**Background**

Operators of malls, cinemas and play centres want to sell fresh cotton candy without staff. We need an automatic cotton candy vending machine that takes an order on a screen, spins the candy onto a paper stick in view of the buyer, and hands it out. We are a sheet-metal cabinet maker and sell through dealers, who install, clean and repair the machines. It is a middle-priced product: cost matters, but a service call costs the dealer more than a better part.

**Goals**

- Serve candy up to 300 mm across, on a paper stick of 8 x 300 mm; stick and sugar weigh up to 50 g, of which 40 g is sugar.
- Offer four colours of sugar.
- Finish a serving within two minutes.
- Make 200 servings between refills.
- Rinse its own spinning parts between cleanings.
- Attract children from across a hall, and let them watch.

**Constraints**

- Volume: 200 machines a year. This doesn't pay for moulds, and the assembly crew is small, so units should be built and tried on the bench.
- Size with doors shut: at most 1,500 mm wide, 950 mm deep and 2,400 mm high.
- Mass: at most 300 kg empty. Two people must be able to roll it into place and level it.
- Supply: 220 V, at most 2,500 W. No water or drain connection.
- Indoors, unattended, many servings a day, in air full of sugar dust and mist.
- Customers must not be able to touch moving or hot parts.
- Locked doors must withstand a pull or lift of 150 N by hand.
- Safety to IEC 60335-2-75; surfaces that touch sugar must suit food.
- Dealers must reach every unit with ordinary hand tools.

---

## What the brief asks of the machine

The load is tiny: 50 g on a long stick. The arm mostly carries its own motors. The hard parts are sugar, heat and hands. Sugar must melt at about 190 °C in a spinning cup, its dust must stay out of bearings and electrics, and the buyer must take the candy from a cabinet that holds that cup.

## Where things go

A partition 480 mm from the left divides the cabinet. The pickup bay is on the left, with the stick feeder above it. The winding chamber is on the right, with sugar and electrics above it. Water stands on the floor, below the electrical panel.

| Choice | Taken | Alternative | Why it loses |
|---|---|---|---|
| Layout | bay beside chamber | bay under chamber | adds 520 to the 1,780 roof; with a 380 sign that is 2,680, over the limit |
| Moving the stick | arm: three parallel joints and a spindle | linear gantry | needs about 750 of rail from head to buyer, through the partition and in sugar dust |
| Heating the cup | induction from below | heater in the cup | 1,500 W at 220 V puts 6.8 A through sliding contacts at 4,000 rpm |
| Hand-over | inner and outer lift doors | outer door only | floss and mist drift into the bay during winding |

## The arm

Links of 220 and 130 mm and a hand of 135 mm reach 485 mm to the chuck's mouth. The stick stands out 255 more, which gives 740. The head's axis lies 517 from the shoulder.

Gravity is worst with the arm level. I place estimated masses of 1.1, 0.75 and 0.6 kg at 0.22, 0.35 and 0.42 m, and the serving at 0.67 m.

| Axis | Needed | Rated |
|---|---|---|
| Shoulder | 9.81 x 0.79 kg m = 7.8 N m | 11 N m |
| Elbow | 9.81 x 0.24 = 2.4 N m | 3.8 N m |
| Wrist | 9.81 x 0.058 = 0.6 N m | 1.9 N m |
| Spindle | 0.00045 kg m² to 600 rpm in 1 s = 0.03 N m | 0.09 N m |

All are steppers; the first three have planetary gearheads. The shoulder adds its own shaft in two 6804 bearings. The 6 mm aluminium links see under 10 MPa from this weight. There are no brakes or encoders: home sensors set the zero, and without mains the parked arm sinks onto a rubber rest.

## The spinning head

The cup is 105 mm across and turns at 4,000 rpm, so its rim pulls 419² x 0.0525 = 9,200 m/s², over 900 g. Sugar leaves through 24 gaps, 4 wide and 0.2 deep. A 180 W motor drives it 1:1 by toothed belt; 0.4 N m brings about 0.0025 kg m² to speed in under 3 s.

Cup and cover are magnetic 430 stainless, so the coil heats the cup directly. An infrared probe reads a matt black band on the cup. Four rubber mounts should let the head bounce at about 27 Hz, well under its 67 Hz; this is an estimate to be tested.

Air carries sugar up a fixed pipe in the hollow shaft. 35 L/min through a 6 mm bore moves at 21 m/s. Rinse water takes the same way and is spun into the well's gutter.

## Sugar and sticks

Each of the four canisters gives 6.4 g a turn at 12 rpm, so 40 g takes 31 s. The four hold 16 L, about 13.6 kg or 340 servings.

The bin has about 16,000 mm² of section, or 250 sticks at 64 mm² each. A grooved roller takes one stick at a time. At up to 10 g a stick the full pile weighs 24.5 N; if all of it lies on the roller, that needs 24.5 x 0.4 x 0.03 = 0.29 N m, over its motor's 0.28. The brief's 200 sticks need 0.24. Before release, the bin must get a fill mark at 200, or the roller a stronger motor. A finger pushes the stick into a gripper, which needs 0.07 of the ejector's 0.27 N m. The gripper then travels, turns the stick upright and lowers it into the chuck. The lift raises under 3 kg, 30 N against 70; traverse and turn carry less.

## Doors and guarding

Each 6 mm acrylic pane weighs 1.45 kg with its rope clamp, or 14 N. Its worm winch pulls 0.28 / 0.0105 = 27 N. In shutting, the winch only pays out rope, so a trapped hand feels the pane's weight at most. A sprung bolt stands 6 mm over the shut outer pane. At 66 mm/s the pane needs 91 ms to get there, and the solenoid draws back its 8 mm at 200 mm/s in 40 ms.

Four door switches cut the heater and the relay board. They also stop the arm and brake the head, as does an open outer pane.

## Pieces and processes

At 200 a year, flat blanks, bends and turned bars need no tools of their own.

| Pieces | Material | Process | What it asks of the shape |
|---|---|---|---|
| Cabinet, doors | DC01, 1.5 and 2 mm | laser, bend, weld, powder | relieved corners; pressed-in nuts and studs |
| Castor beams | S235, 6 mm | laser, bend | one channel across two castors |
| Links | 6061, anodised | laser, ream, countersink | flat plates |
| Arm and head shafts, arm hubs | 303 and 304 stainless | turning | steps round one axis |
| Cup, cover | 430 stainless | turning, milling | gaps cut from the open rim |
| Coil former and cover | PPS-GF40 | turning | 0.8 mm of play for growth in the ferrite |
| Well | 304, 1.2 mm | spinning | round, with open bends |
| Bin, hopper | 304 | laser, bend, weld | open for washing |
| Motor covers | PA12 | printing | a shell with 2.5 mm walls |
| Signs | acrylic on foam board | laser | flat outlines; small gaps filled |

Motors, ball rails, canisters, pumps, supplies, castors, screen and locks without their cams are bought.

## Cables and hoses

Cables and the sugar hose run down behind the pickup bay's back wall, which has a screwed panel. Elbow, wrist and spindle plug in at three M12 sockets, so a dealer can unplug them from inside the chamber. On the control board, socket types differ where a swapped plug could put a wrong voltage on a sensor.

## Assembly and service

1. Weld and coat the cabinet; fit castors and the inner lift door.
2. Build head, arm, feeder and electrical panel on the bench.
3. Lower in the head, then the well; slide the arm's drive into its box.
4. Fit blade, feeder, panel, dispenser and water units.
5. Hang the doors, then bolt on the header. Its foot lies 1.5 mm over the rear edge of the shut front doors and keeps them on their pins.

The hopper comes off by two thumb screws and two hoses, and the canisters then slide out of keyholes.

## Check against the brief

- **Size:** met, at most 1,326 x 842 x 2,160 mm over swung-out castors, signs and locks, where 1,500 x 950 x 2,400 is allowed.
- **Mass:** about 250 kg, estimated; to be weighed. Each castor is rated for 250 kg; rolling and levelling by two people are to be tested.
- **Power:** met; 1,500 + 600 + 72 W, about 2.3 kW of the 2.5 allowed, with supply losses and both supplies at full load.
- **Serving of 50 g, four colours:** met; there are four canisters, and with 50 g on the stick the shoulder needs 7.8 of its 11 N m.
- **300 mm candy:** both openings clear 376 x 428; winding to that size is to be tested.
- **Two minutes:** about 90 s expected, and 440 / 66 = 7 s more to shut the inner pane before hand-over, so about 97 s plus the time to set down the stick; to be tested.
- **200 servings:** met for sticks with 200 in the bin, and for sugar, with 340 servings, if the colours sell evenly; one canister lasts only 85 servings. The waste can holds 5 L, so more than 25 mL of waste a serving stops the machine early and would call for a larger can; to be tested.
- **Self-rinse:** built in; to be tested.
- **Attraction:** window, lamp, screen and raised signs; to be tested on site.
- **Moving parts out of reach:** missed for the lift panes, which move within the buyer's reach and shut with 14 N. The arm and head stop when the outer pane opens; the braking time is to be tested. Release waits for the cabinet maker's answer: may the outer pane move there with that force?
- **Hot parts out of reach:** missed. Both panes are open at hand-over, and the cup lies about 780 mm in, within an adult's arm. Before release, the bay must be able to hold the stick with a 300 mm candy, and the inner pane must be shut and bolted before the outer one can open, and stay so until the outer one has shut; the model that follows doesn't have this yet.
- **150 N on locked doors:** the rear lock cam sees 180 MPa of 235 and yields near 200 N. The header's nuts can be reached from behind, so they must get a cover or a tamper-proof type before release. Whole doors are to be tested.
- **IEC 60335-2-75, food contact, dust and mist:** to be tested. There is a 30 mA breaker and bonded earths, but no stop button; whether the machine needs one must be settled with the test house before release.
- **No plumbing:** met, with a can for clean water and one for waste.
- **Hand-tool service:** units are screwed in behind the front and rear doors; reach to every one is to be tested.
- **Many servings a day:** not shown; the life of winches, ropes, belt and head bearings has to be worked out and tested.
- **Cost:** not costed.

design.py (build123d, millimetres) builds the pieces and their assembly, and ends with product, the parts list, where each made piece names the folder of its shop programs. Its other words: bodies: what moves as one, the first standing still; joins: how the copies of a body hold; joints: a tree, each at 0 in the pose drawn; stops: copies that meet at the end of a range; couples: gears, screws, belts and cables; followers: pushed along until they touch; cables: drawn only; order: each copy with the way it comes from, and how far; show: about six seconds of the product at work; yearly: how many are made in a year; spec: the ratings, loads, sizes and flows of such a product; turn: leaves its place by turning; drives: what moves each axis; tools: tool points with their payload. Part 1 of 6:

FILE: design.py
"""Automatic cotton candy vending machine: cabinet, four-axis arm, spinning head, stick feeder, lift doors, sugar dispenser, water system and electrics."""
from math import atan2, cos, degrees, hypot, pi, radians, sin, tan, acos

from build123d import *


RIGHT, LEFT, BACK, FRONT, UP, DOWN = (1, 0, 0), (-1, 0, 0), (0, 1, 0), (0, -1, 0), (0, 0, 1), (0, 0, -1)
CUT = Mode.SUBTRACT
CLEAR = {2.5: 2.9, 3: 3.4, 4: 4.5, 5: 5.5, 6: 6.6}  # clearance holes, ISO 273
PITCH = {2.5: 0.45, 3: 0.5, 4: 0.7, 5: 0.8, 6: 1, 8: 1, 12: 1, 16: 1.5}  # from M8 on, the fine threads of probes and connectors
SENSOR_PITCH = 0.5  # M5 x 0.5, the thread of barrel sensors
STUD_HOLE = 7  # over an M5 stud: clears its collar, and leaves room to adjust
CLINCH_HOLE = {3: 4.2, 4: 5.4}  # self-clinching nuts give sheet its threads
EDGE, RACE_EDGE = 0.5, 0.3  # lead-in chamfers
SENSE_GAP = 0.6  # from an inductive sensor to its metal, set by the sensor's thread


def grid(us, vs):
    return [(u, v) for u in us for v in vs]


def square(pitch, u=0, v=0):
    return grid((u - pitch / 2, u + pitch / 2), (v - pitch / 2, v + pitch / 2))


def polar(radius, angle, u=0, v=0):
    return u + radius * cos(radians(angle)), v + radius * sin(radians(angle))


def ring(diameter, count, start=0, u=0, v=0):
    return [polar(diameter / 2, start + k * 360 / count, u, v) for k in range(count)]


def shifted(points, u, v):
    return [(a + u, b + v) for a, b in points]


def steps(start, *lengths, edge=EDGE):
    """A turned contour as (diameter, z) from (diameter, z of its end); the outer corners are chamfered."""
    points, z = [], start
    for k, (d, end) in enumerate(lengths):
        rise = d - lengths[k - 1][0] if k else d
        fall = d - lengths[k + 1][0] if k + 1 < len(lengths) else d
        first, last = (min(abs(edge), (end - z) / 4) * (edge / abs(edge)) * (step * edge > 0 or ends) * (abs(step) > 4 * abs(edge)) for step, ends in ((rise, k == 0), (fall, k + 1 == len(lengths))))
        points += [(d - 2 * first, z), (d, z + abs(first))] if first else [(d, z)]
        points += [(d, end - abs(last)), (d - 2 * last, end)] if last else [(d, end)]
        z = end
    return points


def bores(start, *lengths):
    """A bore's contour, with a lead-in at each mouth."""
    return steps(start, *lengths, edge=-EDGE)

# Standard parts
STUD_L, PIVOT_L = 12, 16
BEARINGS = {"6801": (12, 21, 5), "6804": (20, 32, 7), "6003": (17, 35, 10)}  # bore, outside, width

# Cabinet
WIDTH, DEPTH, UNDERSIDE, ROOF, CORNER_R = 1320, 780, 85, 1780, 95
SKIN, PLATE, HEAVY = 1.5, 2, 3  # sheet thicknesses
FACE = 60  # the body's front, behind the doors
INNER_Y = (FACE + PLATE, DEPTH - SKIN)
FLOOR = UNDERSIDE + PLATE
WALL = 480  # the chamber's side of the partition
BAY = WALL - SKIN  # its side in the pickup bay
ROOF_SEAM = 600
LIP = 20  # flanges of the decks
PICKUP_FLOOR, FEEDER_DECK, CEILING = 680, 1200, 1215
LOW_FLOOR, DECK, DECK_EDGE, DECK_FOOT = 440, 635, 850, 800
FALL_X, FALL = 640, 3  # from here the low floor falls by this angle to the deck's foot
WELL_X, PLANE_Y = 1032, 420  # the head's axis; the stick moves in this plane
SIDE_WINDOW = (205, 625, 725, 1150)
SIDE_STUDS = grid((SIDE_WINDOW[0] - 15, SIDE_WINDOW[1] + 15), (SIDE_WINDOW[2] + 40, SIDE_WINDOW[3] - 40))
BEAM_Y, BEAM_W, BEAM_H, BEAM_T = (120, 680), 100, 30, 6
CASTORS, CASTOR_PITCH, CASTOR_T, WHEEL_D, TRAIL = grid((70, WIDTH - 70), BEAM_Y), 58, 4, 50, 48
FOOT_OFFSET, FOOT_STEM = 6, 12  # each castor's levelling foot
MARGIN = 45  # of the front frame
REAR_OPENING = (55, 625, 1235, 1685)  # and its mirror image
REAR_DOOR = (610, 490, 20)  # width, height, depth
REAR_HINGE = (27, DEPTH + 8)
REAR_LOCK_X, REAR_REACH, LOCK_D, LOCK_FLATS = 600, REAR_DOOR[2] + SKIN + 0.2, 19, 16
DOG_PLAY = 2
RISER, RISER_HOLE = (435, 732), 60  # the way down for cables and hoses
BAY_BACK, ACCESS, ACCESS_SIDE, ACCESS_T = 660, (240, 920), 400, 1  # the pickup bay's back wall, and the panel screwed on it
ACCESS_SCREWS = square(ACCESS_SIDE - 30, *ACCESS)
PARTITION_HOLES = [(RISER[1], z) for z in (330, 1300, 1420)]
INLET = (RISER[0], 200)
FRONT_SWITCHES, REAR_SWITCHES = [(520, 1762), (600, 1762)], [(635, 1560), (685, 1560)]
SWITCH_SCREWS = [(-13, 0), (13, 0)]
HEADER_STUDS = [(x, 105) for x in (200, 500, 800, 1100)]
FAN, FAN_PITCH, FAN_H, DUCT_D = (1170, PLANE_Y), 105, 38, 120
FILTER, FILTER_SCREWS = 200, grid((FAN[0] - 85, FAN[0] + 85), (FAN[1] - 112, FAN[1] + 112))
LAMP, LAMP_SCREWS = (700, PLANE_Y), square(240, 700, PLANE_Y)
HUMIDITY = (900, 580)
LAMP_LEAD = (LAMP[0], LAMP[1] + 80)
INLET_SCREWS, INLET_DEEP = [(-22, 0), (22, 0)], 45
EARTH = (395, 200)  # the earth stud
DRAIN, DRAIN_TAIL = (DECK_FOOT - 18, 330), 22
RAIL_X, RAIL_TOP, RAIL = (WELL_X - 50, WELL_X + 50), 451, (30, 20, 2.5)  # head rails
CEILING_RAIL_X = 940
DUCT_GAP, DUCT_GASKET = 4.5, (114, 128, 6)  # between fan and duct

# Front doors
DOOR_DEEP, DOOR_TOP, SEAM, SEAM_GAP = 55, ROOF - 1.5, 555, 3
PIVOT, HINGE_Z, HINGE_T, DOOR_SWING = (8.5, 48), (200, 900, 1600), 5, 100  # concealed hinges
HATCH_X, HATCH_W, HATCH_SILL, HATCH_H = 271, 376, 692, 464
WINDOW, GLASS_T = (630, 1243, 680, 1168), 5
CHAMBER_MOUTH, DOOR_GASKET = 14, (12, 7)  # the frame's opening beyond the window, and the foam strip round it
HINGE_TAB = (18, 30)  # from the pin: each lug's tab, which sits in a slot of the frame
SCREEN, SCREEN_SIZE, SCREEN_STUDS = (943, 1466), (520, 290), grid((-271, 271), (-120, 120))
DISPLAY, DISPLAY_ROOM = (500, 272, 0, (0, 4)), 1.2  # the lit face with its border of glass, taped into the case
SPEAKER = (SCREEN[0], 1697)
LOCK, LOCK_REACH = (494, 582), 42.5
CATCH_Z = 1000
STAY_X, STAY_LOOP, BOND_Z = 400, 245, 300  # each door's check rope and earth strap

# Signs: an acrylic face on foam board
FOAM, THICK_FOAM, ACRYLIC = 15, 20, 3
SURROUND = (490, 544, 1588)  # width, bottom, top
INSTRUCTIONS, INSTRUCTIONS_SIZE = (HATCH_X, 1404), (392, 255)
BEZEL_SIZE = (616, 380)
PLAQUE = (724, 422)
TRIM, TRIM_CORNERS = (476, 256, 12), ((617, 1189), (1266, 654))  # legs and width; the two corners
HEADER, HEADER_W, HEADER_H, HEADER_FOOT, BACKING_T = (655, 50), 1065, 160, 110, 5
HEADER_PANEL_H, HEADER_SCREWS = 120, grid((-521, 521), [108]) + grid((-240, 240), [17])

# Lift doors
LIFT_TRAVEL, INNER_SILL = 440, 745
PANE_W, PANE_H, PANE_T, PANE_LAP, PANE_PLAY = 404, 490, 6, 12, 0.75
PANE_TOP = PANE_H - PANE_LAP
GUIDE_L, GUIDE_T, GUIDE_FOOT, GUIDE_STUDS = (PANE_H + LIFT_TRAVEL) / 2, 1, 228, [(217, -170), (217, 170)]  # two lengths a side
GUIDE_V = [GUIDE_L * (k + 0.5) - PANE_LAP for k in range(2)]
STOP_BAR = (200, 10)
WINCH_V, WINCH_H, DRUM_U, DRUM_D, ROPE_W = 985, 24, 85, 20, 11.5
ROLLER_U = 11
WINCH_STUDS = [(-40, 0), (135, 0)]
KEEPER_PIN = (ROLLER_U - 11.6, 11.6)  # less than half a rope from the roller's flanges
CLAMP_SCREWS, CLAMP_T, HEAD_POCKET = [(0, -30), (0, -12)], 4, (-4.5, 4.5, -35, -7, 4)
HEAD_SINK = 2.5  # the screws' heads lie below the face that slides on the wall
WORM_SCREWS = grid((-25, 8), (-9, 9))  # 46 x 32 worm gear motor
END_SWITCH_U, SWITCH_LUG, SWITCH_TRAVEL = 150, (26, -13), 2
LOW_SWITCH_STUD, HIGH_SWITCH_STUD = (END_SWITCH_U + SWITCH_LUG[0], SWITCH_LUG[1] - PANE_LAP), (END_SWITCH_U - SWITCH_LUG[0], PANE_TOP + LIFT_TRAVEL - SWITCH_LUG[1])
HATCH_STUDS = [LOW_SWITCH_STUD, *[(side * u, v + middle) for u, v in GUIDE_STUDS for side in (1, -1) for middle in GUIDE_V]]
FOOT_STUDS = [HIGH_SWITCH_STUD, *shifted(WINCH_STUDS, 0, WINCH_V)]
BOLT_AT, BOLT_D, BOLT_STROKE, BOLT_SEAT = (-170, PANE_TOP + 9), 6, 8, 18  # the outer door's bolt stands 6 over the shut pane, and is back before the rising pane gets there
BOLT_SCREWS = [(-18, 0), (18, 0)]
BOLT_STUDS = [(-u, v + middle) for (u, v), middle in zip(GUIDE_STUDS[::-1], GUIDE_V)]
ROPE_DRUM = (steps(7, (30, 9), (DRUM_D, 14), (30, 15.5), (16, 21.5), edge=0.3), bores(7, (6.02, 21.5)))
ROPE_ROLLER = (steps(8.2, (28, 10.25), (2 * ROLLER_U - 1, 12.75), (28, 15), (12, 23.8), edge=0.3), bores(8.2, (6.1, 23.8)))

# Arm: three pitch joints and the stick spindle
SHOULDER = (515, 700)
UPPER_L, FORE_L, LINK_W, LINK_T, LINK_GAP = 220, 130, 32, 6, 2
POSE = (-70, 150, 10)  # standby: each link's angle from the one before
PAD, EAR = 52, 32  # the links' motor pad, and the screws of its cover
SPINDLE_Z = 28  # the spindle's axis above the wrist plate's back
SHOULDER_Y = PLANE_Y + SPINDLE_Z + 2 * LINK_T + 3 * LINK_GAP  # the shoulder plate's front
GEAR_SCREWS, HUB_SCREWS, FLANGE_SCREWS, HOUSING_SCREWS = ring(32, 4, 45), ring(20, 3, 60), ring(20, 4, 45), ring(50, 4, 45)
# Home: the upper link's edge passes the shoulder's sensor, the forearm's edge the elbow's, and the end of a slot in the wrist plate the wrist's.
# Each sensor changes only once over its joint's range, so it tells from any pose which way home lies.
SHOULDER_SENSOR, ELBOW_SENSOR, WRIST_SENSOR = (25, -29), (-17.5, 17.5), (17.5, 17.5)
WRIST_FLAG, SENSOR_FACE = (-42, 45 - POSE[2]), LINK_GAP - SENSE_GAP
FOLDED = {"elbow": 6, "wrist": -85}  # so the shoulder swings a stick from the chamber into the pickup bay
NOSE_D, SHAFT_END = 14, 15  # hubs: spigot, and the shaft's end above the driven link's back
SMALL_DRIVE = dict(gear_d=42, gear_l=38, pilot=22, shaft=8, out=SHAFT_END + LINK_T + LINK_GAP, side=42.3, motor_l=40, screw=3, screws=GEAR_SCREWS)
LARGE_DRIVE = dict(gear_d=60, gear_l=60, pilot=40, shaft=12, out=25, side=56.4, motor_l=56, screw=4, screws=HOUSING_SCREWS)
BOX = (WALL, 2 * SHOULDER[0] - WALL + PLATE, SHOULDER[1] - 36, SHOULDER[1] + 36)
BOX_END, SHOULDER_T, HOUSING_END = 760, 10, -54
BOX_SCREWS = (-20, 20)
ARM_CABLE_HOLE = (40, 728, SHOULDER[1] + 8)
SOCKET_AT = (701, ARM_CABLE_HOLE[2])  # the middle of the socket plate, on the box's side
SOCKETS, SOCKET_SCREWS = (shifted([(y, 0) for y in row], *SOCKET_AT) for row in ((-25, 0, 25), (-49, 49)))
PLUG_L, PLUG_IN = 55, 4.5
CLIP_SCREW, CLIP_EYE = (610, SOCKET_AT[1] - 14), (14, 7.5)  # the arm's cables swing from here, in front of the hatch's rear edge
ELBOW = polar(UPPER_L, POSE[0], *SHOULDER)
ARM_REST = (round(ELBOW[0] + 14), SHOULDER_Y - LINK_GAP - LINK_T / 2)
SET_SCREW_TURN = 90 - POSE[0]  # the shoulder's set screw points up in standby
COVER_L = 110
BLOCK_X, COVER_END, HAND_W = (51, 72), 78, 56
BLOCK_SCREWS, COVER_SCREWS, HAND_GROMMET = [(62, -6), (62, 6)], [(8, -21.5), (8, 21.5)], (44, 18.5)
STICK_D, STICK_L, STICK_SEAT, CHUCK_L = 8, 300, 18, 63
SPRING_SEAT, SPRING_SCREW, SPRING_T, SPRING_FREE = 5.5, 10, 0.5, 8  # bent 8 degrees further: 6 N on the stick, which pulls out at 4 N
HUB = (steps(-5.5, (NOSE_D, LINK_T), (27, SHAFT_END)), bores(-5.5, (8.02, SHAFT_END)))
SHOULDER_SHAFT = (steps(-51.5, (20, -49.3), (19, -48), (20, -10), (23, -9), (26, LINK_GAP), (NOSE_D, LINK_GAP + SHAFT_END)), bores(-51.5, (12.02, -27))[:-2] + [(12.02, -27), (0, -23.4)])
SHOULDER_HOUSING = (steps(HOUSING_END, (60, -SHOULDER_T), (36.98, 2 - SHOULDER_T)), bores(HOUSING_END, (40.04, -51.8), (32, -41), (28, -17), (32, 2 - SHOULDER_T)))
SPINDLE_RACES, CHUCK_SCREW = (-7, -19), -10.5  # the rear faces of the two bearings, and the set screw between them
SPACER = (steps(-14, (20.9, SPINDLE_RACES[0]), edge=0.2), [(18, -14), (18, SPINDLE_RACES[0])])
CHUCK = (steps(-18.5, (12, -2), (14.5, 1), (22, 43), (30, CHUCK_L)), [(6, -18.5), (5.02, -18), (5.02, 3.5), (0, 5)], [(0, STICK_SEAT - 2.5), (8.4, STICK_SEAT), (8.4, 45), (26, CHUCK_L)])

# Head: about its axis, z = 0 on its plate
HEAD_PLATE_T = 5
MOUNT_D, MOUNT_H, MOUNT_PLATE, MOUNT_STUD = 15, 15, 1.5, 10  # on four of 57 N/mm the head bounces at 27 Hz and sways at 13; it runs at 67
HEAD_Z = RAIL_TOP + MOUNT_H + HEAD_PLATE_T
WELL_D, WELL_FLANGE, WELL_DEEP, WELL_T, WELL_HOLE, WELL_SCREWS = 250, 310, 75, 1.2, 170, ring(292, 6, 30)
WELL_DRAIN, MIST_NOZZLE = (105, 0), (-105, 0)
MOUNT_Y = (-42, 100)
HEAD_MOUNTS, SEAT_SCREWS, FORMER_SCREWS = grid([x - WELL_X for x in RAIL_X], MOUNT_Y), ring(72, 4, 45), ring(47, 4)
BELT_CENTRES, PULLEY_D, BELT_Z = 100.5, 38.2, (-22, -13)  # HTD 3M, 40 teeth, belt 321
BELT_SET = 4  # the motor slides in slots to tighten the belt
GUARD_SCREWS, PIPE_SCREWS = [(-20, 143), (20, 143)], grid((-8, 8), (-48, 143))
SEAT_H, CUP_Z, CUP_TOP, COVER_T, CUP_D = 85, 108, 138, 4, 105
CUP_SCREWS, RIM_BOLTS, RIM_CIRCLE, RIM_GAP = ring(38, 4, 45), 24, 96, (4, 0.2)
RIM_NOTCH = (6, 41)  # in the cover's spigot, one before each gap: width, and the radius of its round end's centre
VANE_Z, PIPE_ARM = 116, -46
PIPE_FOOT, DAM_TOP, BUSH = PIPE_ARM - 22, CUP_Z + 11, (8.2, 12, 10)  # the shaft stands 7 above the cup's floor, and its bush centres the pipe
BUSH_GRIP = 0.05  # the bush is shrunk in, and stays tight when the hot shaft outgrows it
TEE_BRANCH, TEE_REACH, TEE_TAIL = -10, 36, -30  # from the pipe's foot
COIL_BORE, COIL_D, COIL_TOP = 66, 102, SEAT_H + 19  # its bore stays 5 from the former's screws
FERRITE_PLAY = 0.8  # round the former's hub, which grows more than the ferrite ring when hot
COIL_Z, COIL_LEADS = COIL_TOP - 4, ((6.5, 0), (3.5, 10))  # the leads leave toward -x: hole, and y
PROBE_TIP, PROBE_TILT, PROBE_PROUD, PROBE_L = (64, 103), 45, 12, 20  # the infrared probe looks up at the cup's foot, which has a band of matt black PTFE for it
PROBE_SCREWS = grid([53], (-6.5, 6.5))
HEAD_SEAT = (steps(-3, (46, 0), (84, 8), (58, SEAT_H)), bores(-3, (34.98, 7), (30, SEAT_H - 10), (35, SEAT_H)))
HEAD_SHAFT = (steps(-34, (15, -8), (17, -4.1), (16.2, -3), (17, SEAT_H), (22, CUP_Z - 8), (50, CUP_Z), (16, DAM_TOP)), bores(-34, (10, DAM_TOP - BUSH[2]), (BUSH[1] - BUSH_GRIP, DAM_TOP)))
COIL_FORMER = (steps(SEAT_H, (108, SEAT_H + 6), (COIL_BORE - FERRITE_PLAY, SEAT_H + 13)), bores(SEAT_H, (26, SEAT_H + 13)))
COIL_COVER = (steps(SEAT_H - 3, (114, COIL_TOP + 2)), bores(SEAT_H - 3, (108.2, COIL_TOP), (54, COIL_TOP + 2)))
HEAD_CUP = (steps(CUP_Z, (CUP_D + 3, VANE_Z), (CUP_D, CUP_TOP)), bores(CUP_Z, (16.04, CUP_Z + 4), (87, CUP_TOP)))
HEAD_COVER = (steps(CUP_TOP - 1.5, (86.9, CUP_TOP), (CUP_D, CUP_TOP + COVER_T)), [(CLEAR[5], CUP_TOP - 1.5), (CLEAR[5], CUP_TOP + COVER_T)])
DEFLECTOR = ([(2, CUP_TOP - 14), (26, CUP_TOP - 7), (26, CUP_TOP - 2), (25, CUP_TOP - 1.5)],)
FUNNEL, CLIP_TOP = (WELL_X + WELL_DRAIN[0], PLANE_Y), RAIL_TOP - 6

# Shaping blade
BLADE_TIP, BLADE_SLOPE, BLADE_L = (825, 1064), 27, 232
BLADE_BOLTS, BLADE_ROLLER_AT = [(BLADE_L - 26, 0), (BLADE_L - 10, 0)], 150
BLADE_NUTS = [polar(s, BLADE_SLOPE, *BLADE_TIP) for s, _ in BLADE_BOLTS]
BLADE_SCREWS = [(1008, PLANE_Y + 22), (1034, PLANE_Y + 22)]
BLADE_ROLLER = (steps(0.2, (26, 3), (11, 13), (26, 15.8), edge=0.3), bores(0.2, (6.1, 15.8)))

# Stick feeder: y from the stick's plane, z from the feeder deck
PICK_X, DROP_X, PICK_Z, LIFT_RANGE = 200, 400, 320, (-285, 15)
COLUMN_X, COLUMN_Y, COLUMN_H = (190, 270), 62, 480
COLUMN_SCREWS = grid((208, 252), (104, 126))
STAY_SCREW, STAY_STUDS = (220, 100), [(x, COLUMN_H + 20) for x in (160, 280)]  # the column's top is stayed to the rear panel
LIFT_RAIL_X, LIFT_SCREW = 230, (300, 92)
BEAM_FACE, BRACKET_FACE = 43, 27
TRAVERSE_RAIL_Z, LIFT_CARRIAGE_Z, TRAVERSE_SCREW, BEAM_TOP = PICK_Z + 45, PICK_Z + 85, (10, PICK_Z + 78), PICK_Z + 112
BEAM_X, TURN_FACE, CARRIAGE_X = (112, 392), PICK_X - 15, PICK_X - 45
MGN12 = dict(w=12, h=8, pitch=25, top=13, wide=27, long=34.7, holes=(15, 20), length=250)
MGN15 = dict(w=15, h=10, pitch=40, top=16, wide=32, long=42, holes=(20, 25), length=350)
LIFT_RAIL_Z, TRAVERSE_RAIL_X = LIFT_CARRIAGE_Z + sum(LIFT_RANGE) / 2, CARRIAGE_X + (DROP_X - PICK_X) / 2
LIFT_RAIL_SCREWS, TRAVERSE_RAIL_SCREWS = (-160, -80, 0, 80, 160), (-62.5, -12.5, 37.5, 112.5)
LIFT_STOPS = [(LIFT_RAIL_X - 13, LIFT_CARRIAGE_Z + end + side * (MGN15["long"] / 2 + 4.25)) for end, side in zip(LIFT_RANGE, (-1, 1))]
TRAVERSE_STOPS = [(CARRIAGE_X + end + side * (MGN12["long"] / 2 + 4.25), TRAVERSE_RAIL_Z - 11) for end, side in ((0, -1), (DROP_X - PICK_X, 1))]
LIFT_SENSOR, TRAVERSE_SENSOR = (253, 392), (145, PICK_Z + 68)
TURN_SENSOR = (0, PICK_Z + 28)  # sees the gripper's tail when the stick hangs upright
NUT_SCREWS = ring(16, 4, 45)
BIN_WALLS, BIN_X, BIN_H = (-343, -35), (40, 290), 495
BIN_SCREWS = grid((60, 150), [y + 14 for y in BIN_WALLS])
ROLLER_Z, ROLLER_D, ROLLER_Y = 382, 60, (-339, -33.5)
GROOVE, GROOVE_RAMP, ROLLER_SCREW_SEAT = (9, 8.3), 1.5, 20  # a flat eases the groove's trailing corner
# The roller turns up into the pile, and is the whole floor of a throat nearly six sticks wide
LEFT_LIP, WIPER_TIP = (polar(ROLLER_D / 2 + gap, angle, PICK_X, ROLLER_Z) for gap, angle in ((1, 165), (0.6, 70)))
SLOPE, WIPER_T, WIPER_W, WIPER_FREE = 28, 0.5, 30, 14
JOURNAL_DEEP = 12  # the shoulder screw seats this deep in the roller, which leaves its head 1.5 off the plate
ROLLER_STUDS = [polar(ROLLER_D / 2 + 10, angle, PICK_X, ROLLER_Z) for angle in (180, 90)]
TROUGH_Z = PICK_Z - STICK_D / 2 * 2 ** 0.5 - SKIN * 2 ** 0.5
EJECTOR, EJECTOR_LEAN, EJECTOR_SWING = (-316, 262), 29, 37  # drawn back, the finger's tip lies 4 behind the bin's wall
EJECTOR_SENSOR = polar(32, 90 + EJECTOR_LEAN, *EJECTOR)  # sees the finger drawn back
PHOTOCELL_H, DECK_GROMMET = 17, (DROP_X, PLANE_Y + 160)
DECK_NUTS = shifted(COLUMN_SCREWS + BIN_SCREWS, 0, PLANE_Y)
GRIPPER = (steps(-32, (20, 28)), [(0, 3.5), (8.2, 6), (8.2, 23), (14, 28)])
PLUNGER_AT, PLUNGER_L, BALL_D, BALL_OUT = 16, 12, 3, 0.9
EJECTOR_HUB = (steps(-8, (18, 8)), bores(-8, (5.02, 8)))

# Sugar dispenser: z from the shelf's top, y from its front edge
STAND, STAND_W, STAND_D, STAND_H = (720, 130), 350, 211, 183
STAND_FEET = shifted(grid((-STAND_W / 2 - 13, STAND_W / 2 + 13), (25, 185)), *STAND)
CANISTER_X, CANISTER_PEGS, AUGER_Z, SPOUT_Y = (-120, -40, 40, 120), (30, 170), 26, -21
PEG_D, PEG_HEAD, KEYHOLE = 8, 13, 12  # a canister's headed pegs drop into keyholes; pushed back so far, it is in mesh and can't lift
MODULE, TEETH, GEAR_FACE, BACKLASH = 1.5, 28, 8, 0.15
METER_Z, METER_OFFSET = AUGER_Z - MODULE * TEETH, 7
METER_SCREWS = [(-METER_OFFSET, -15.5), (-METER_OFFSET, 15.5), (-METER_OFFSET - 15.5, 0)]
HOPPER_W, HOPPER_DEEP, HOPPER_FOOT = 320, 38, -125
HOPPER_SCREWS = grid((-158, 158), [-30])
METERING_GEAR = (steps(0, (MODULE * (TEETH + 2), GEAR_FACE), (18, 16), edge=0.01), bores(0, (6.02, 16)))
INJECTOR = (steps(-30, (24, 0)), [(0, -24.3), (11, -21), (11, 0)])
INJECTOR_NOZZLE = ([(4, 0), (8, 5), (8, 35.5), (7, 36)], [(2, 0), (2, 5.8), (6, 7), (6, 36)])  # its jet draws the sugar out of the open hopper
BLOWER, BLOWER_FEET = (546, 470), [(0, -58), (0, 58)]

# Water system
PUMP_TRAY, TRAY_H = (690, 330), 20
CLEAN_TANK, WASTE_TANK = ((290, 245, 385), (240, 400)), ((190, 140, 240), (FUNNEL[0], 395))
NECK_D, CAP_T, FLOAT_AT = 54, 3, (10, -8)
TANK_CAPS = {"Clean": (360, 9, [(-10, 8)]), "Waste": (80, 12, [(0, 12), (-14, -4)])}  # the float's stem, and the hoses' size and places
ATOMISER_PORTS = [(-22, -35), (-22, 35)]  # water and air
WATER_UNITS = {"Water pump": ((-70, -50), (44, 100, 50)), "Air pump": ((-70, 62), (44, 70, 44)), "Atomiser": ((50, 0), (90, 120, 80))}

# Electrical panel: x to the right as seen from the rear, y up, z toward the rear
PANEL_AT, PANEL_SIZE = (1260, 620), (560, 425)
PANEL_FEET = [(PANEL_AT[0] - u, PANEL_AT[1] - 16) for u in (40, 280, 520)]
PANEL_LAP, PANEL_RAIL = 18, (40, 24)  # the panel's top edge laps an angle between the partition and the right wall
PANEL_RAIL_Z = CEILING + PLATE + PANEL_SIZE[1] + 1
PANEL_TOP_SCREWS = [(x, PANEL_RAIL_Z + PANEL_LAP / 2) for x, _ in PANEL_FEET]
NUTS_ABOVE, NUTS_BELOW = FILTER_SCREWS + LAMP_SCREWS + BLADE_SCREWS, square(FAN_PITCH, *FAN) + PANEL_FEET + STAND_FEET + shifted(BLOWER_FEET, *BLOWER)  # in the chamber's ceiling
DRIVER_U, DRIVER_V, LARGE_DRIVERS = 468, (40, 74, 102, 130, 158, 192, 226, 260), (1, 6, 8)
DRIVER_SIZES = {"Large": (104, 34, 76), "Small": (72, 22, 55)}
MODULES = {"Drive supply": ((80, 140), (124, 225, 41)), "Induction driver": ((80, 342), (124, 112, 60)), "Logic supply": ((198, 78), (97, 99, 30)), "Head driver": ((198, 205), (70, 90, 35)), "Contactor": ((198, 368), (45, 76, 80)),
           "Fuse block": ((291, 350), (30, 70, 36))}
BOARDS = {"Control board": ((342, 100), (110, 150)), "Computer": ((342, 235), (110, 85)), "Protection board": ((342, 350), (64, 96)), "Relay board": ((465, 352), (120, 120))}
BOARD_T, BOARD_INSET, STANDOFF_L = 1.6, 4.5, 10
DUCT_U, DUCT_SCREWS, DUCT_L = (262, 545), (-170, 170), 390
PANEL_HOLE = (198, 288)
BREAKER_BOX, BREAKER_AT, DISPLAY_AT = (150, 330, 225, 400, 70), (290, 335), (205, 335)
BOX_GROMMET = (BREAKER_AT[0] + 9, -40)  # in the box's floor, for the mains lead
BOX_UNITS = {"Breaker": (BREAKER_AT, (37, 83)), "Service display": (DISPLAY_AT, (77, 61))}

# Plugs and terminals, each about its board's middle
RELAY_U = [16.5 * (k - 2.5) for k in range(6)]
SENSOR_PLUGS = ("shoulder", "elbow", "wrist", "lift", "traverse", "turn", "ejector", "trough", "chuck", "blower", "clean", "waste", "inner", "outer", "contactor", "humidity", "cup")
PLUGS = {"Control board": {"power": (-46, -46), "drivers": (45, 30), "relays": (14, 66), "head": (-46, 10), "serial": (-26, 66), **{name: (u, v) for name, (v, u) in zip(SENSOR_PLUGS, grid(range(2, -63, -8), (30, 46)))}},
         "Relay board": {"power": (52, 0), "control": (-40, 0), "lamp": (-54, 13), **{k + 1: (u, v) for k, (v, u) in enumerate(grid((-52, 52), RELAY_U))}},
         "Protection board": {"power": (-12, -40), "probe": (12, -40), "enable": (0, 40)}}
FEEDER_LANES = grid((714, 723, 732, 741, 750), (1402, 1411, 1420, 1429, 1438))[1:-1]


# ---------------------------------------------------------------- sketches and features


def spot(axis, level, u, v):
    """A point at that level along the axis; u and v are the other two coordinates, in the order x, y, z."""
    return {"x": (level, u, v), "y": (u, level, v), "z": (u, v, level)}[axis]


def outline(*corners, radius=0):
    """A polygon; a corner's third number is its own radius."""
    with BuildSketch() as shape:
        area = sum(a[0] * b[1] - b[0] * a[1] for a, b in zip(corners, corners[1:] + corners[:1]))
        Polygon(*[c[:2] for c in (corners if area > 0 else corners[::-1])], align=None)
        for corner in corners:
            if r := (corner[2] if len(corner) > 2 else radius):
                fillet(shape.vertices().sort_by_distance((*corner[:2], 0))[0], r)
    return shape.sketch


def window(u0, u1, v0, v1, radius=0):
    with BuildSketch() as shape:
        with Locations(((u0 + u1) / 2, (v0 + v1) / 2)):
            RectangleRounded(u1 - u0, v1 - v0, radius) if radius else Rectangle(u1 - u0, v1 - v0)
    return shape.sketch


def discs(diameter, points=((0, 0),)):
    with BuildSketch() as shape:
        with Locations(*points):
            Circle(diameter / 2)
    return shape.sketch


def slots(length, width, points, angle=0):
    with BuildSketch() as shape:
        with Locations(*points):
            SlotOverall(length, width, rotation=angle)
    return shape.sketch


def hexagon(flats):
    with BuildSketch() as shape:
        RegularPolygon(flats / 2, 6, major_radius=False)
    return shape.sketch


def folded(t, *points):
    """The section of bent sheet. The metal lies left of the way through the points; a bend's inside radius is its third number, or else t."""
    at = [Vector(p[:2]) for p in points]
    ways = [(b - a).normalized() for a, b in zip(at, at[1:])]
    near, far = [], []
    for k, point in enumerate(at):
        before, after = ways[max(k - 1, 0)], ways[min(k, len(ways) - 1)]
        other = point + Vector(-before.Y - after.Y, before.X + after.X) * (t / (1 + before.dot(after)))
        turn, r = before.cross(after).Z, points[k][2] if len(points[k]) > 2 else t
        radii = (0, 0) if abs(turn) < 1e-9 else (r + t, r) if turn > 0 else (r, r + t)
        near.append((point.X, point.Y, radii[0]))
        far.append((other.X, other.Y, radii[1]))
    return outline(*near, *reversed(far))


def sector(inside, outside, start, end):
    """A part of a ring, between two angles."""
    with BuildSketch() as shape:
        with BuildLine():
            for r in (inside, outside):
                CenterArc((0, 0), r, start, end - start)
            for angle in (start, end):
                Line(polar(inside, angle), polar(outside, angle))
        make_face()
    return shape.sketch


def prism(sketch, axis, start, end, mode=Mode.ADD):
    """Extrudes a sketch from one level to another along x, y or z."""
    plane = {"x": Plane.YZ.offset(start), "y": Plane.XZ.offset(-start), "z": Plane.XY.offset(start)}[axis]
    extrude(plane * sketch, amount=end - start, dir=spot(axis, 1, 0, 0), mode=mode)


def holes(diameter, points, axis, start, end):
    prism(discs(diameter, points), axis, start, end, CUT)


def bore(diameter, at, way, depth):
    """One hole from a point along any direction."""
    extrude(Plane(at, z_dir=way) * discs(diameter), amount=depth, dir=way, mode=CUT)


def countersunk(size, points, axis, face, depth):
    """Holes for ISO 10642 screws, from that face; a negative depth goes down the axis."""
    way = spot(axis, -1 if depth > 0 else 1, 0, 0)
    with Locations(*[Location(Plane(spot(axis, face, *p), z_dir=way)) for p in points]):
        CounterSinkHole(CLEAR[size] / 2, 1.12 * size + 0.05, abs(depth), 90)


def lip(a, b, out, up, height, t):
    """A flange along the outer corner line a to b. Its root reaches 2.5 t into the plate, which leaves the bend its relief."""
    run = Vector(b) - Vector(a)
    plane = Plane(a, x_dir=out, z_dir=Vector(out).cross(Vector(up)))
    extrude(plane * folded(t, (-2.5 * t, 0), (0, 0), (0, height)), amount=run.length, dir=run.normalized())


def turned(contour, mode=Mode.ADD):
    """Revolves a contour of (diameter, z) about z."""
    corners = [(0, contour[0][1]), *[(d / 2, z) for d, z in contour if d], (0, contour[-1][1])]
    revolve(Plane.XZ * outline(*corners), Axis.Z, mode=mode)


# ---------------------------------------------------------------- standard parts


def make_screw(standard, d, length):
    """ISO 4762, 7380, 10642, 4017 and 4026 screws: the shank points to -z."""
    key = {2.5: 1.5, 3: 2, 4: 2.5, 5: 3, 6: 4}[d]
    with BuildPart() as screw:
        turned([(d - 1.2 * PITCH[d], -length), (d, 0.6 * PITCH[d] - length), (d, 0)])
        top = 0
        if standard == "ISO4762":
            head, top, key = {3: 5.5, 4: 7, 5: 8.5, 6: 10}[d], d, {3: 2.5, 4: 3, 5: 4, 6: 5}[d]
            turned([(head, 0), (head, 0.9 * d), (head - 0.2 * d, d)])
        elif standard == "ISO7380":
            top = 0.55 * d
            turned([(1.9 * d, 0), (1.9 * d, 0.15 * top), (1.65 * d, 0.5 * top), (0.8 * d, top)])
        elif standard == "ISO10642":
            turned([(d, -0.62 * d), (2.24 * d, 0)])
        elif standard == "ISO4017":
            prism(hexagon({4: 7, 5: 8, 6: 10}[d]), "z", 0, {4: 2.8, 5: 3.5, 6: 4}[d])
        else:
            key = d / 2
        if standard != "ISO4017":
            prism(hexagon(key), "z", top - 0.4 * d, top, CUT)
    return screw.part


def make_weld_stud():
    with BuildPart() as stud:
        turned([(6.5, 0), (6.5, 0.8), (5, 0.8), (5, STUD_L - EDGE), (4, STUD_L)])
    return stud.part


def make_clinch_stud(length):
    with BuildPart() as stud:
        turned([(5, 0), (5, length - 0.6), (3.8, length)])
    return stud.part


def make_clinch_nut(d):
    outside, height = {3: (6.3, 1.5), 4: (7.9, 2)}[d]
    with BuildPart() as nut:
        turned([(CLINCH_HOLE[d], -0.9), (CLINCH_HOLE[d], 0), (outside, 0), (outside, height)])
        holes(d, [(0, 0)], "z", -0.9, height)
    return nut.part


def make_nut(d, flats, height):
    with BuildPart() as nut:
        prism(hexagon(flats), "z", 0, height)
        holes(d, [(0, 0)], "z", 0, height)
    return nut.part


def make_flange_nut():
    with BuildPart() as nut:
        turned([(11.8, 0), (11.8, 1), (8, 1.8)])
        prism(hexagon(8), "z", 0, 5)
        holes(5, [(0, 0)], "z", 0, 5)
    return nut.part


def make_lock_nut_m4():
    with BuildPart() as nut:
        prism(hexagon(7), "z", 0, 3.2)
        turned([(6.6, 3.2), (5.6, 5)])
        holes(4, [(0, 0)], "z", 0, 5)
    return nut.part


def make_thumb_screw():
    with BuildPart() as screw:
        turned([(3.2, -8), (4, -7.6), (4, 0), (8, 0), (8, 6), (15, 6), (16, 6.5), (16, 9), (15, 9.5)])
    return screw.part


def make_sleeve(inside, outside, length):
    """Washers, spacers, standoffs, rings and tubes."""
    with BuildPart() as sleeve:
        prism(discs(outside), "z", 0, length)
        if inside:
            holes(inside, [(0, 0)], "z", 0, length)
    return sleeve.part


def make_dowel(d, length):
    with BuildPart() as pin:
        turned(steps(0, (d, length)))
    return pin.part


def make_inner_ring(bearing):
    d, outside, width = BEARINGS[bearing]
    with BuildPart() as race:
        prism(discs(d + 0.32 * (outside - d)), "z", 0, width)
        turned(steps(0, (d, width), edge=-RACE_EDGE), CUT)
    return race.part


def make_outer_ring(bearing):
    d, outside, width = BEARINGS[bearing]
    with BuildPart() as race:
        turned(steps(0, (outside, width), edge=RACE_EDGE))
        shield, gap = d + 0.68 * (outside - d), d + 0.36 * (outside - d)
        turned([(shield, 0), (shield, 0.3), (gap, 0.3), (gap, width - 0.3), (shield, width - 0.3), (shield, width)], CUT)
    return race.part


def make_circlip(groove, t):
    with BuildPart() as clip:
        prism(sector(groove / 2, groove / 2 + 2.2, 10, 350), "z", 0, t)
    return clip.part


def make_lip_seal(d, outside, width):
    with BuildPart() as seal:
        prism(discs(outside), "z", 0, width)
        turned([(outside - 2, 0), (outside - 2, width - 1.5), (d + 1.5, width - 1.5), (d, width - 2), (d, width)], CUT)
    return seal.part


def make_shoulder_screw():
    with BuildPart() as screw:
        turned([(4, -25.5), (5, -25), (5, -PIVOT_L), (5.98, -PIVOT_L), (5.98, 0), (10, 0), (10, 4.5)])
        prism(hexagon(3), "z", 2, 4.5, CUT)
    return screw.part


def make_arm_socket():
    """M12 A, front mount; its contacts are left off."""
    with BuildPart() as socket:
        turned([(12, -19), (12, -15), (16, -15), (16, 0), (20, 0), (20, 4)])
        holes(12, [(0, 0)], "z", -PLUG_IN - 0.5, 4)
    return socket.part


def make_arm_plug():
    with BuildPart() as plug:
        turned([(11, 0), (12, 0.5), (12, PLUG_IN + 4), (20, PLUG_IN + 4), (20, 18), (17, 19), (19, 22), (19, 42), (13, PLUG_L)])
    return plug.part


def make_cable_clip():
    with BuildPart() as clip:
        prism(window(-6, 6, -6, CLIP_EYE[0]), "z", 0, 1.5)
        prism(discs(2 * CLIP_EYE[1], [CLIP_EYE]), "x", -6, 6)
        holes(12, [CLIP_EYE], "x", -6, 6)
        holes(CLEAR[4], [(0, 0)], "z", 0, 1.5)
    return clip.part


def make_mount_plate():
    with BuildPart() as plate:
        turned([(3.2, -MOUNT_STUD), (4, 0.4 - MOUNT_STUD), (4, 0), (MOUNT_D - 0.6, 0), (MOUNT_D - 0.6, MOUNT_PLATE)])
    return plate.part


def make_bushing(hole):
    """A cable bushing for a sheet's hole; its barb is left off."""
    with BuildPart() as bushing:
        turned([(hole, -6), (hole, 0), (hole + 6, 0), (hole + 6, 2)])
        holes(hole - 4, [(0, 0)], "z", -6, 2)
    return bushing.part


def make_sensor(d, length, proud):
    """A threaded barrel sensor; its face stands proud of z = 0."""
    with BuildPart() as sensor:
        turned([(d - 2, proud - length - 3), (d - 2, proud - length), (d, proud - length), (d, proud - EDGE), (d - 1, proud)])
    return sensor.part


# ---------------------------------------------------------------- cabinet


def cabinet_section(inset):
    r = CORNER_R - inset
    return outline((inset, UNDERSIDE), (WIDTH - inset, UNDERSIDE), (WIDTH - inset, ROOF - inset, r), (inset, ROOF - inset, r))


def make_base():
    with BuildPart() as base:
        prism(folded(PLATE, (SKIN, UNDERSIDE + BEAM_H), (SKIN, UNDERSIDE), (WIDTH - SKIN, UNDERSIDE), (WIDTH - SKIN, UNDERSIDE + BEAM_H)), "y", *INNER_Y)
        holes(CLEAR[6], [p for c in CASTORS for p in square(CASTOR_PITCH, *c)], "z", UNDERSIDE, FLOOR)
        prism(slots(60, 8, grid(range(600, 1250, 80), range(470, 600, 20))), "z", UNDERSIDE, FLOOR, CUT)  # air inlet
    return base.part


def make_castor_beam():
    with BuildPart() as beam:
        prism(folded(BEAM_T, (-BEAM_W / 2, BEAM_H), (-BEAM_W / 2, 0), (BEAM_W / 2, 0), (BEAM_W / 2, BEAM_H)), "x", 6, WIDTH - 6)
        holes(6, [p for x, y in CASTORS[::2] for p in square(CASTOR_PITCH, x)], "z", 0, BEAM_T)
    return beam.part


def make_left_shell():
    with BuildPart() as shell:
        prism(folded(SKIN, (ROOF_SEAM, ROOF), (0, ROOF, CORNER_R - SKIN), (0, UNDERSIDE)), "y", FACE, DEPTH)
        holes(5, HEADER_STUDS[:2], "z", ROOF - SKIN, ROOF)
    return shell.part


def make_right_shell():
    with BuildPart() as shell:
        prism(folded(SKIN, (WIDTH, UNDERSIDE), (WIDTH, ROOF, CORNER_R - SKIN), (ROOF_SEAM, ROOF)), "y", FACE, DEPTH)
        prism(window(*SIDE_WINDOW, 20), "x", WIDTH - SKIN, WIDTH, CUT)
        holes(5, SIDE_STUDS, "x", WIDTH - SKIN, WIDTH)
        holes(5, HEADER_STUDS[2:], "z", ROOF - SKIN, ROOF)
        prism(slots(70, 8, [(FAN[0], FAN[1] + y) for y in range(-36, 37, 12)]), "z", ROOF - SKIN, ROOF, CUT)  # exhaust
    return shell.part


def make_front_frame():
    with BuildPart() as frame:
        prism(cabinet_section(SKIN), "y", FACE, INNER_Y[0])
        left, right, low, high = WALL - 25, WALL + 25, UNDERSIDE + 40, ROOF - 35
        for opening in (window(MARGIN, left, low, PICKUP_FLOOR - 25, 10), window(MARGIN, left, PICKUP_FLOOR + 2, FEEDER_DECK - 30, 10),
                        outline((MARGIN, FEEDER_DECK + 2), (left, FEEDER_DECK + 2), (left, high), (MARGIN, high, 55), radius=10),
                        window(right, WIDTH - MARGIN, low, LOW_FLOOR - 25, 10), window(*grown(WINDOW, CHAMBER_MOUTH), 10),
                        outline((right, CEILING + LIP), (WIDTH - MARGIN, CEILING + LIP), (WIDTH - MARGIN, high, 55), (right, high), radius=10)):
            prism(opening, "y", FACE, INNER_Y[0], CUT)
        tab = PIVOT[0] + sum(HINGE_TAB) / 2
        for at in grid((tab, WIDTH - tab), [z - HINGE_T / 2 for z in HINGE_Z]):
            prism(centred(HINGE_TAB[1] - HINGE_TAB[0] + 0.3, HINGE_T + 0.3, at=at), "y", FACE, INNER_Y[0], CUT)
        holes(9, FRONT_SWITCHES, "y", FACE, INNER_Y[0])
        holes(CLEAR[3], [p for s in FRONT_SWITCHES for p in shifted(SWITCH_SCREWS, *s)], "y", FACE, INNER_Y[0])
    return frame.part

def make_door_gasket():
    """The window's reveal presses it from 7 to 5."""
    with BuildPart() as gasket:
        prism(window(*grown(WINDOW, CHAMBER_MOUTH + DOOR_GASKET[0]), 10 + DOOR_GASKET[0]), "y", FACE - DOOR_GASKET[1], FACE)
        prism(window(*grown(WINDOW, CHAMBER_MOUTH), 10), "y", FACE - DOOR_GASKET[1], FACE, CUT)
    return gasket.part


def make_rear_panel():
    x0, x1, z0, z1 = REAR_OPENING
    with BuildPart() as panel:
        prism(cabinet_section(SKIN), "y", INNER_Y[1], DEPTH)
        for opening in (window(x0, x1, z0, z1, 10), window(WIDTH - x1, WIDTH - x0, z0, z1, 10), window(INLET[0] - 16.5, INLET[0] + 16.5, INLET[1] - 12.5, INLET[1] + 12.5, 2)):
            prism(opening, "y", INNER_Y[1], DEPTH, CUT)
        holes(CLINCH_HOLE[3], shifted(INLET_SCREWS, *INLET), "y", INNER_Y[1], DEPTH)
        holes(5, [EARTH], "y", INNER_Y[1], DEPTH)
        holes(9, REAR_SWITCHES, "y", INNER_Y[1], DEPTH)
        holes(CLEAR[3], [(x + v, z + u) for x, z in REAR_SWITCHES for u, v in SWITCH_SCREWS], "y", INNER_Y[1], DEPTH)
    return panel.part


def make_partition():
    with BuildPart() as partition:
        prism(window(*INNER_Y, FLOOR, ROOF - SKIN), "x", BAY, WALL)
        prism(window(PLANE_Y - HATCH_W / 2, PLANE_Y + HATCH_W / 2, INNER_SILL, INNER_SILL + LIFT_TRAVEL, 15), "x", BAY, WALL, CUT)
        for y in BEAM_Y:
            prism(window(y - BEAM_W / 2 - 1, y + BEAM_W / 2 + 1, FLOOR, FLOOR + BEAM_H + 1), "x", BAY, WALL, CUT)
        holes(5, [(PLANE_Y - u, INNER_SILL + v) for u, v in HATCH_STUDS], "x", BAY, WALL)
        holes(RISER_HOLE, PARTITION_HOLES, "x", BAY, WALL)
        holes(ARM_CABLE_HOLE[0], [ARM_CABLE_HOLE[1:]], "x", BAY, WALL)
    return partition.part


def bay_deck(top, t):
    prism(folded(t, (INNER_Y[1], top - LIP), (INNER_Y[1], top), (INNER_Y[0], top), (INNER_Y[0], top - LIP)), "x", SKIN, BAY)
    holes(RISER_HOLE, [RISER], "z", top - t, top)


def make_pickup_floor():
    with BuildPart() as floor:
        bay_deck(PICKUP_FLOOR, SKIN)
    return floor.part


def make_feeder_deck():
    with BuildPart() as deck:
        bay_deck(FEEDER_DECK, PLATE)
        low = FEEDER_DECK - PLATE
        prism(window(BAY - 30, BAY, PLANE_Y - GUIDE_FOOT - 4, PLANE_Y + GUIDE_FOOT + 4), "z", low, FEEDER_DECK, CUT)  # the inner door rises through here
        holes(24, [(DROP_X, PLANE_Y)], "z", low, FEEDER_DECK)
        holes(CLINCH_HOLE[4], DECK_NUTS, "z", low, FEEDER_DECK)
        holes(12, [DECK_GROMMET], "z", low, FEEDER_DECK)
    return deck.part


def make_riser_cover():
    """The pickup bay's back wall; cables and hoses run down behind it."""
    with BuildPart() as cover:
        prism(window(SKIN, BAY, PICKUP_FLOOR, FEEDER_DECK - PLATE), "y", BAY_BACK, BAY_BACK + SKIN)
        prism(centred(ACCESS_SIDE - 50, ACCESS_SIDE - 50, 15, ACCESS), "y", BAY_BACK, BAY_BACK + SKIN, CUT)
        holes(CLINCH_HOLE[4], ACCESS_SCREWS, "y", BAY_BACK, BAY_BACK + SKIN)
    return cover.part


def make_access_panel():
    with BuildPart() as panel:
        prism(centred(ACCESS_SIDE, ACCESS_SIDE, 15, ACCESS), "y", BAY_BACK - ACCESS_T, BAY_BACK)
        holes(CLEAR[4], ACCESS_SCREWS, "y", BAY_BACK - ACCESS_T, BAY_BACK)
    return panel.part


def floor_level(x):
    return LOW_FLOOR - (x - FALL_X) * tan(radians(FALL))


DRAIN_SEAT = Pos(*DRAIN, floor_level(DRAIN[0])) * Rot(0, FALL, 0)


def make_chamber_floor():
    with BuildPart() as floor:
        prism(folded(PLATE, (WIDTH - SKIN, DECK - LIP), (WIDTH - SKIN, DECK), (DECK_EDGE, DECK), (DECK_FOOT, floor_level(DECK_FOOT)), (FALL_X, LOW_FLOOR), (WALL, LOW_FLOOR), (WALL, LOW_FLOOR - LIP)), "y", *INNER_Y)
        holes(WELL_D + 12, [(WELL_X, PLANE_Y)], "z", DECK - PLATE, DECK)
        holes(CLINCH_HOLE[4], shifted(WELL_SCREWS, WELL_X, PLANE_Y), "z", DECK - PLATE, DECK)
        holes(CLINCH_HOLE[4], [ARM_REST], "z", LOW_FLOOR - PLATE, LOW_FLOOR)
        extrude(DRAIN_SEAT * discs(16.2), amount=-PLATE, mode=CUT)
    return floor.part


def make_chamber_ceiling():
    top = CEILING + PLATE
    with BuildPart() as ceiling:
        prism(folded(PLATE, (INNER_Y[0], CEILING + LIP), (INNER_Y[0], CEILING), (INNER_Y[1], CEILING), (INNER_Y[1], CEILING + LIP)), "x", WALL, WIDTH - SKIN)
        for v in range(-49, 50, 7):  # the fan's guard, for when the filter is out
            prism(slots(round(2 * (DUCT_D ** 2 / 4 - v ** 2) ** 0.5) - 6, 5, [(FAN[0], FAN[1] + v)]), "z", CEILING, top, CUT)
        holes(CLINCH_HOLE[4], NUTS_ABOVE + NUTS_BELOW, "z", CEILING, top)
        holes(5, [HUMIDITY], "z", CEILING, top)
        holes(12, [LAMP_LEAD], "z", CEILING, top)
    return ceiling.part


def cross_tube():
    w, h, wall = RAIL
    prism(window(-w / 2, w / 2, -h, 0, 2 * wall), "y", *INNER_Y)
    prism(window(wall - w / 2, w / 2 - wall, wall - h, -wall, wall), "y", *INNER_Y, CUT)


def make_head_rail():
    with BuildPart() as rail:
        cross_tube()
        holes(4, [(0, PLANE_Y + y) for y in MOUNT_Y], "z", -RAIL[2], 0)
    return rail.part


def make_ceiling_rail():
    with BuildPart() as rail:
        cross_tube()
    return rail.part


def make_exhaust_duct():
    with BuildPart() as duct:
        prism(sector(DUCT_D / 2 - 1, DUCT_D / 2, 0.25, 359.75), "z", 0, ROOF - SKIN - CEILING - PLATE - FAN_H - DUCT_GAP)
    return duct.part


def grown(box, by):
    return box[0] - by, box[1] + by, box[2] - by, box[3] + by


def make_side_pane():
    with BuildPart() as pane:
        prism(window(*grown(SIDE_WINDOW, 30), 10), "z", 0, 4)
        holes(8, SIDE_STUDS, "z", 0, 4)
    return pane.part


def make_side_pane_frame():
    with BuildPart() as frame:
        prism(window(*grown(SIDE_WINDOW, 30), 10), "z", 0, SKIN)
        prism(window(*SIDE_WINDOW, 20), "z", 0, SKIN, CUT)
        holes(STUD_HOLE, SIDE_STUDS, "z", 0, SKIN)
    return frame.part


def make_castor_fork():
    axle = WHEEL_D / 2 - UNDERSIDE
    with BuildPart() as fork:
        prism(centred(73, 73, 6), "z", -CASTOR_T, 0)
        turned([(62, -76), (68, -70), (68, -55), (62, -40), (62, -17), (54, -13), (54, -CASTOR_T)])
        prism(outline((0, -17), (-32, -17, 12), (-TRAIL - 16, axle - 2, 16), (-TRAIL - 6, axle - 16, 10), (0, axle - 16)), "y", -18, 18)
        prism(discs(WHEEL_D + 4, [(-TRAIL, axle)]), "y", -13.5, 13.5, CUT)
        prism(discs(8, [(-TRAIL, axle)]), "y", -19, 19)
        prism(window(-20, 40, -55, -41), "y", -40, 40, CUT)  # a thumb turns the foot down here
        holes(46, [(FOOT_OFFSET, 0)], "z", -76, -55)
        holes(FOOT_STEM, [(FOOT_OFFSET, 0)], "z", -41, -28)
        holes(CLEAR[6], square(CASTOR_PITCH), "z", -CASTOR_T, 0)
    return fork.part


def make_castor_foot():
    """Pad and thumb wheel, wound up."""
    with BuildPart() as foot:
        turned([(44, -77), (44, -62), (FOOT_STEM, -58), (FOOT_STEM, -54), (50, -54), (50, -42), (FOOT_STEM, -42), (FOOT_STEM, -28)])
    return foot.part


def make_castor_wheel():
    with BuildPart() as wheel:
        prism(discs(WHEEL_D), "z", -12.5, 12.5)
        fillet(wheel.edges().filter_by(GeomType.CIRCLE), 4)
        holes(8.1, [(0, 0)], "z", -12.5, 12.5)
    return wheel.part


def make_interlock(plunger):
    """One solid with its plunger, as the shut door presses it in."""
    with BuildPart() as switch:
        prism(window(-18, 18, -8, 8, 2), "z", -28, 0)
        prism(discs(8), "z", 0, plunger)
        holes(3, SWITCH_SCREWS, "z", -8, 0)
    return switch.part


def make_mains_inlet():
    with BuildPart() as inlet:
        prism(window(-27, 27, -16, 16, 5), "z", 0, 3)
        prism(window(-16, 16, -12, 12, 2), "z", -INLET_DEEP, 0)  # the shroud covers its live tabs
        prism(window(-14.5, 14.5, -10.5, 10.5, 2), "z", -17, 3, CUT)
        for u, v in ((-6.5, -4), (6.5, -4), (0, 4)):
            prism(window(u - 2.5, u + 2.5, v - 1, v + 1), "z", -20, -3)
        holes(CLEAR[3], INLET_SCREWS, "z", 0, 3)
    return inlet.part


def make_fan_frame():
    with BuildPart() as frame:
        prism(window(-60, 60, -60, 60, 6), "z", 0, FAN_H)
        holes(DUCT_D - 4, [(0, 0)], "z", 0, FAN_H)
        prism(discs(44), "z", FAN_H - 4, FAN_H)
        for strut in (window(-59, 59, -2, 2), window(-2, 2, -59, 59)):
            prism(strut, "z", FAN_H - 4, FAN_H)
        prism(discs(8), "z", 8, FAN_H)
        holes(CLEAR[4], square(FAN_PITCH), "z", 0, FAN_H)
    return frame.part


def make_fan_impeller():
    with BuildPart() as impeller:
        prism(discs(44), "z", 5, FAN_H - 5)
        with PolarLocations(36, 7):
            with Locations(Location((0, 0, FAN_H / 2), (40, 0, 0))):
                Box(36, 28, 1.5)
        holes(8.1, [(0, 0)], "z", 7, FAN_H)
    return impeller.part


def make_filter():
    with BuildPart() as mesh:
        prism(window(-FILTER / 2, FILTER / 2, -FILTER / 2, FILTER / 2, 4), "z", 0, 8)
        prism(centred(FILTER - 20, FILTER - 20, 2), "z", 2, 8, CUT)
        prism(slots(FILTER - 24, 4, [(0, v) for v in range(-84, 85, 7)]), "z", 0, 2, CUT)  # woven mesh
    return mesh.part


def make_filter_frame():
    half = FILTER / 2
    with BuildPart() as frame:
        prism(window(-half, half, -half - 22, half + 22, 6), "z", 0, SKIN)
        prism(window(10 - half, half - 10, 10 - half, half - 10, 6), "z", 0, SKIN, CUT)
        holes(CLEAR[4], shifted(FILTER_SCREWS, -FAN[0], -FAN[1]), "z", 0, SKIN)
    return frame.part


def make_chamber_lamp():
    with BuildPart() as lamp:
        prism(window(-130, 130, -130, 130, 8), "z", -4, 0)
        prism(window(-110, 110, -110, 110, 8), "z", -10, -4)
        holes(CLEAR[4], shifted(LAMP_SCREWS, -LAMP[0], -LAMP[1]), "z", -4, 0)
        holes(14, shifted([LAMP_LEAD], -LAMP[0], -LAMP[1]), "z", -5, 0)
    return lamp.part


def make_floor_drain():
    with BuildPart() as drain:
        turned([(9, -DRAIN_TAIL), (9, -8), (16, -8), (16, 0), (26, 0), (25, 0.6)])
        turned([(7, -DRAIN_TAIL), (7, -7), (14, -4), (14, 0.6)], CUT)
    return drain.part


def make_lug():
    with BuildPart() as lug:
        prism(discs(10), "z", 0, 0.8)
        prism(window(0, 18, -2.5, 2.5), "z", 0, 0.8)
        prism(discs(5, [(0, 2.6)]), "x", 9, 18)
        holes(5.3, [(0, 0)], "z", 0, 0.8)
    return lug.part
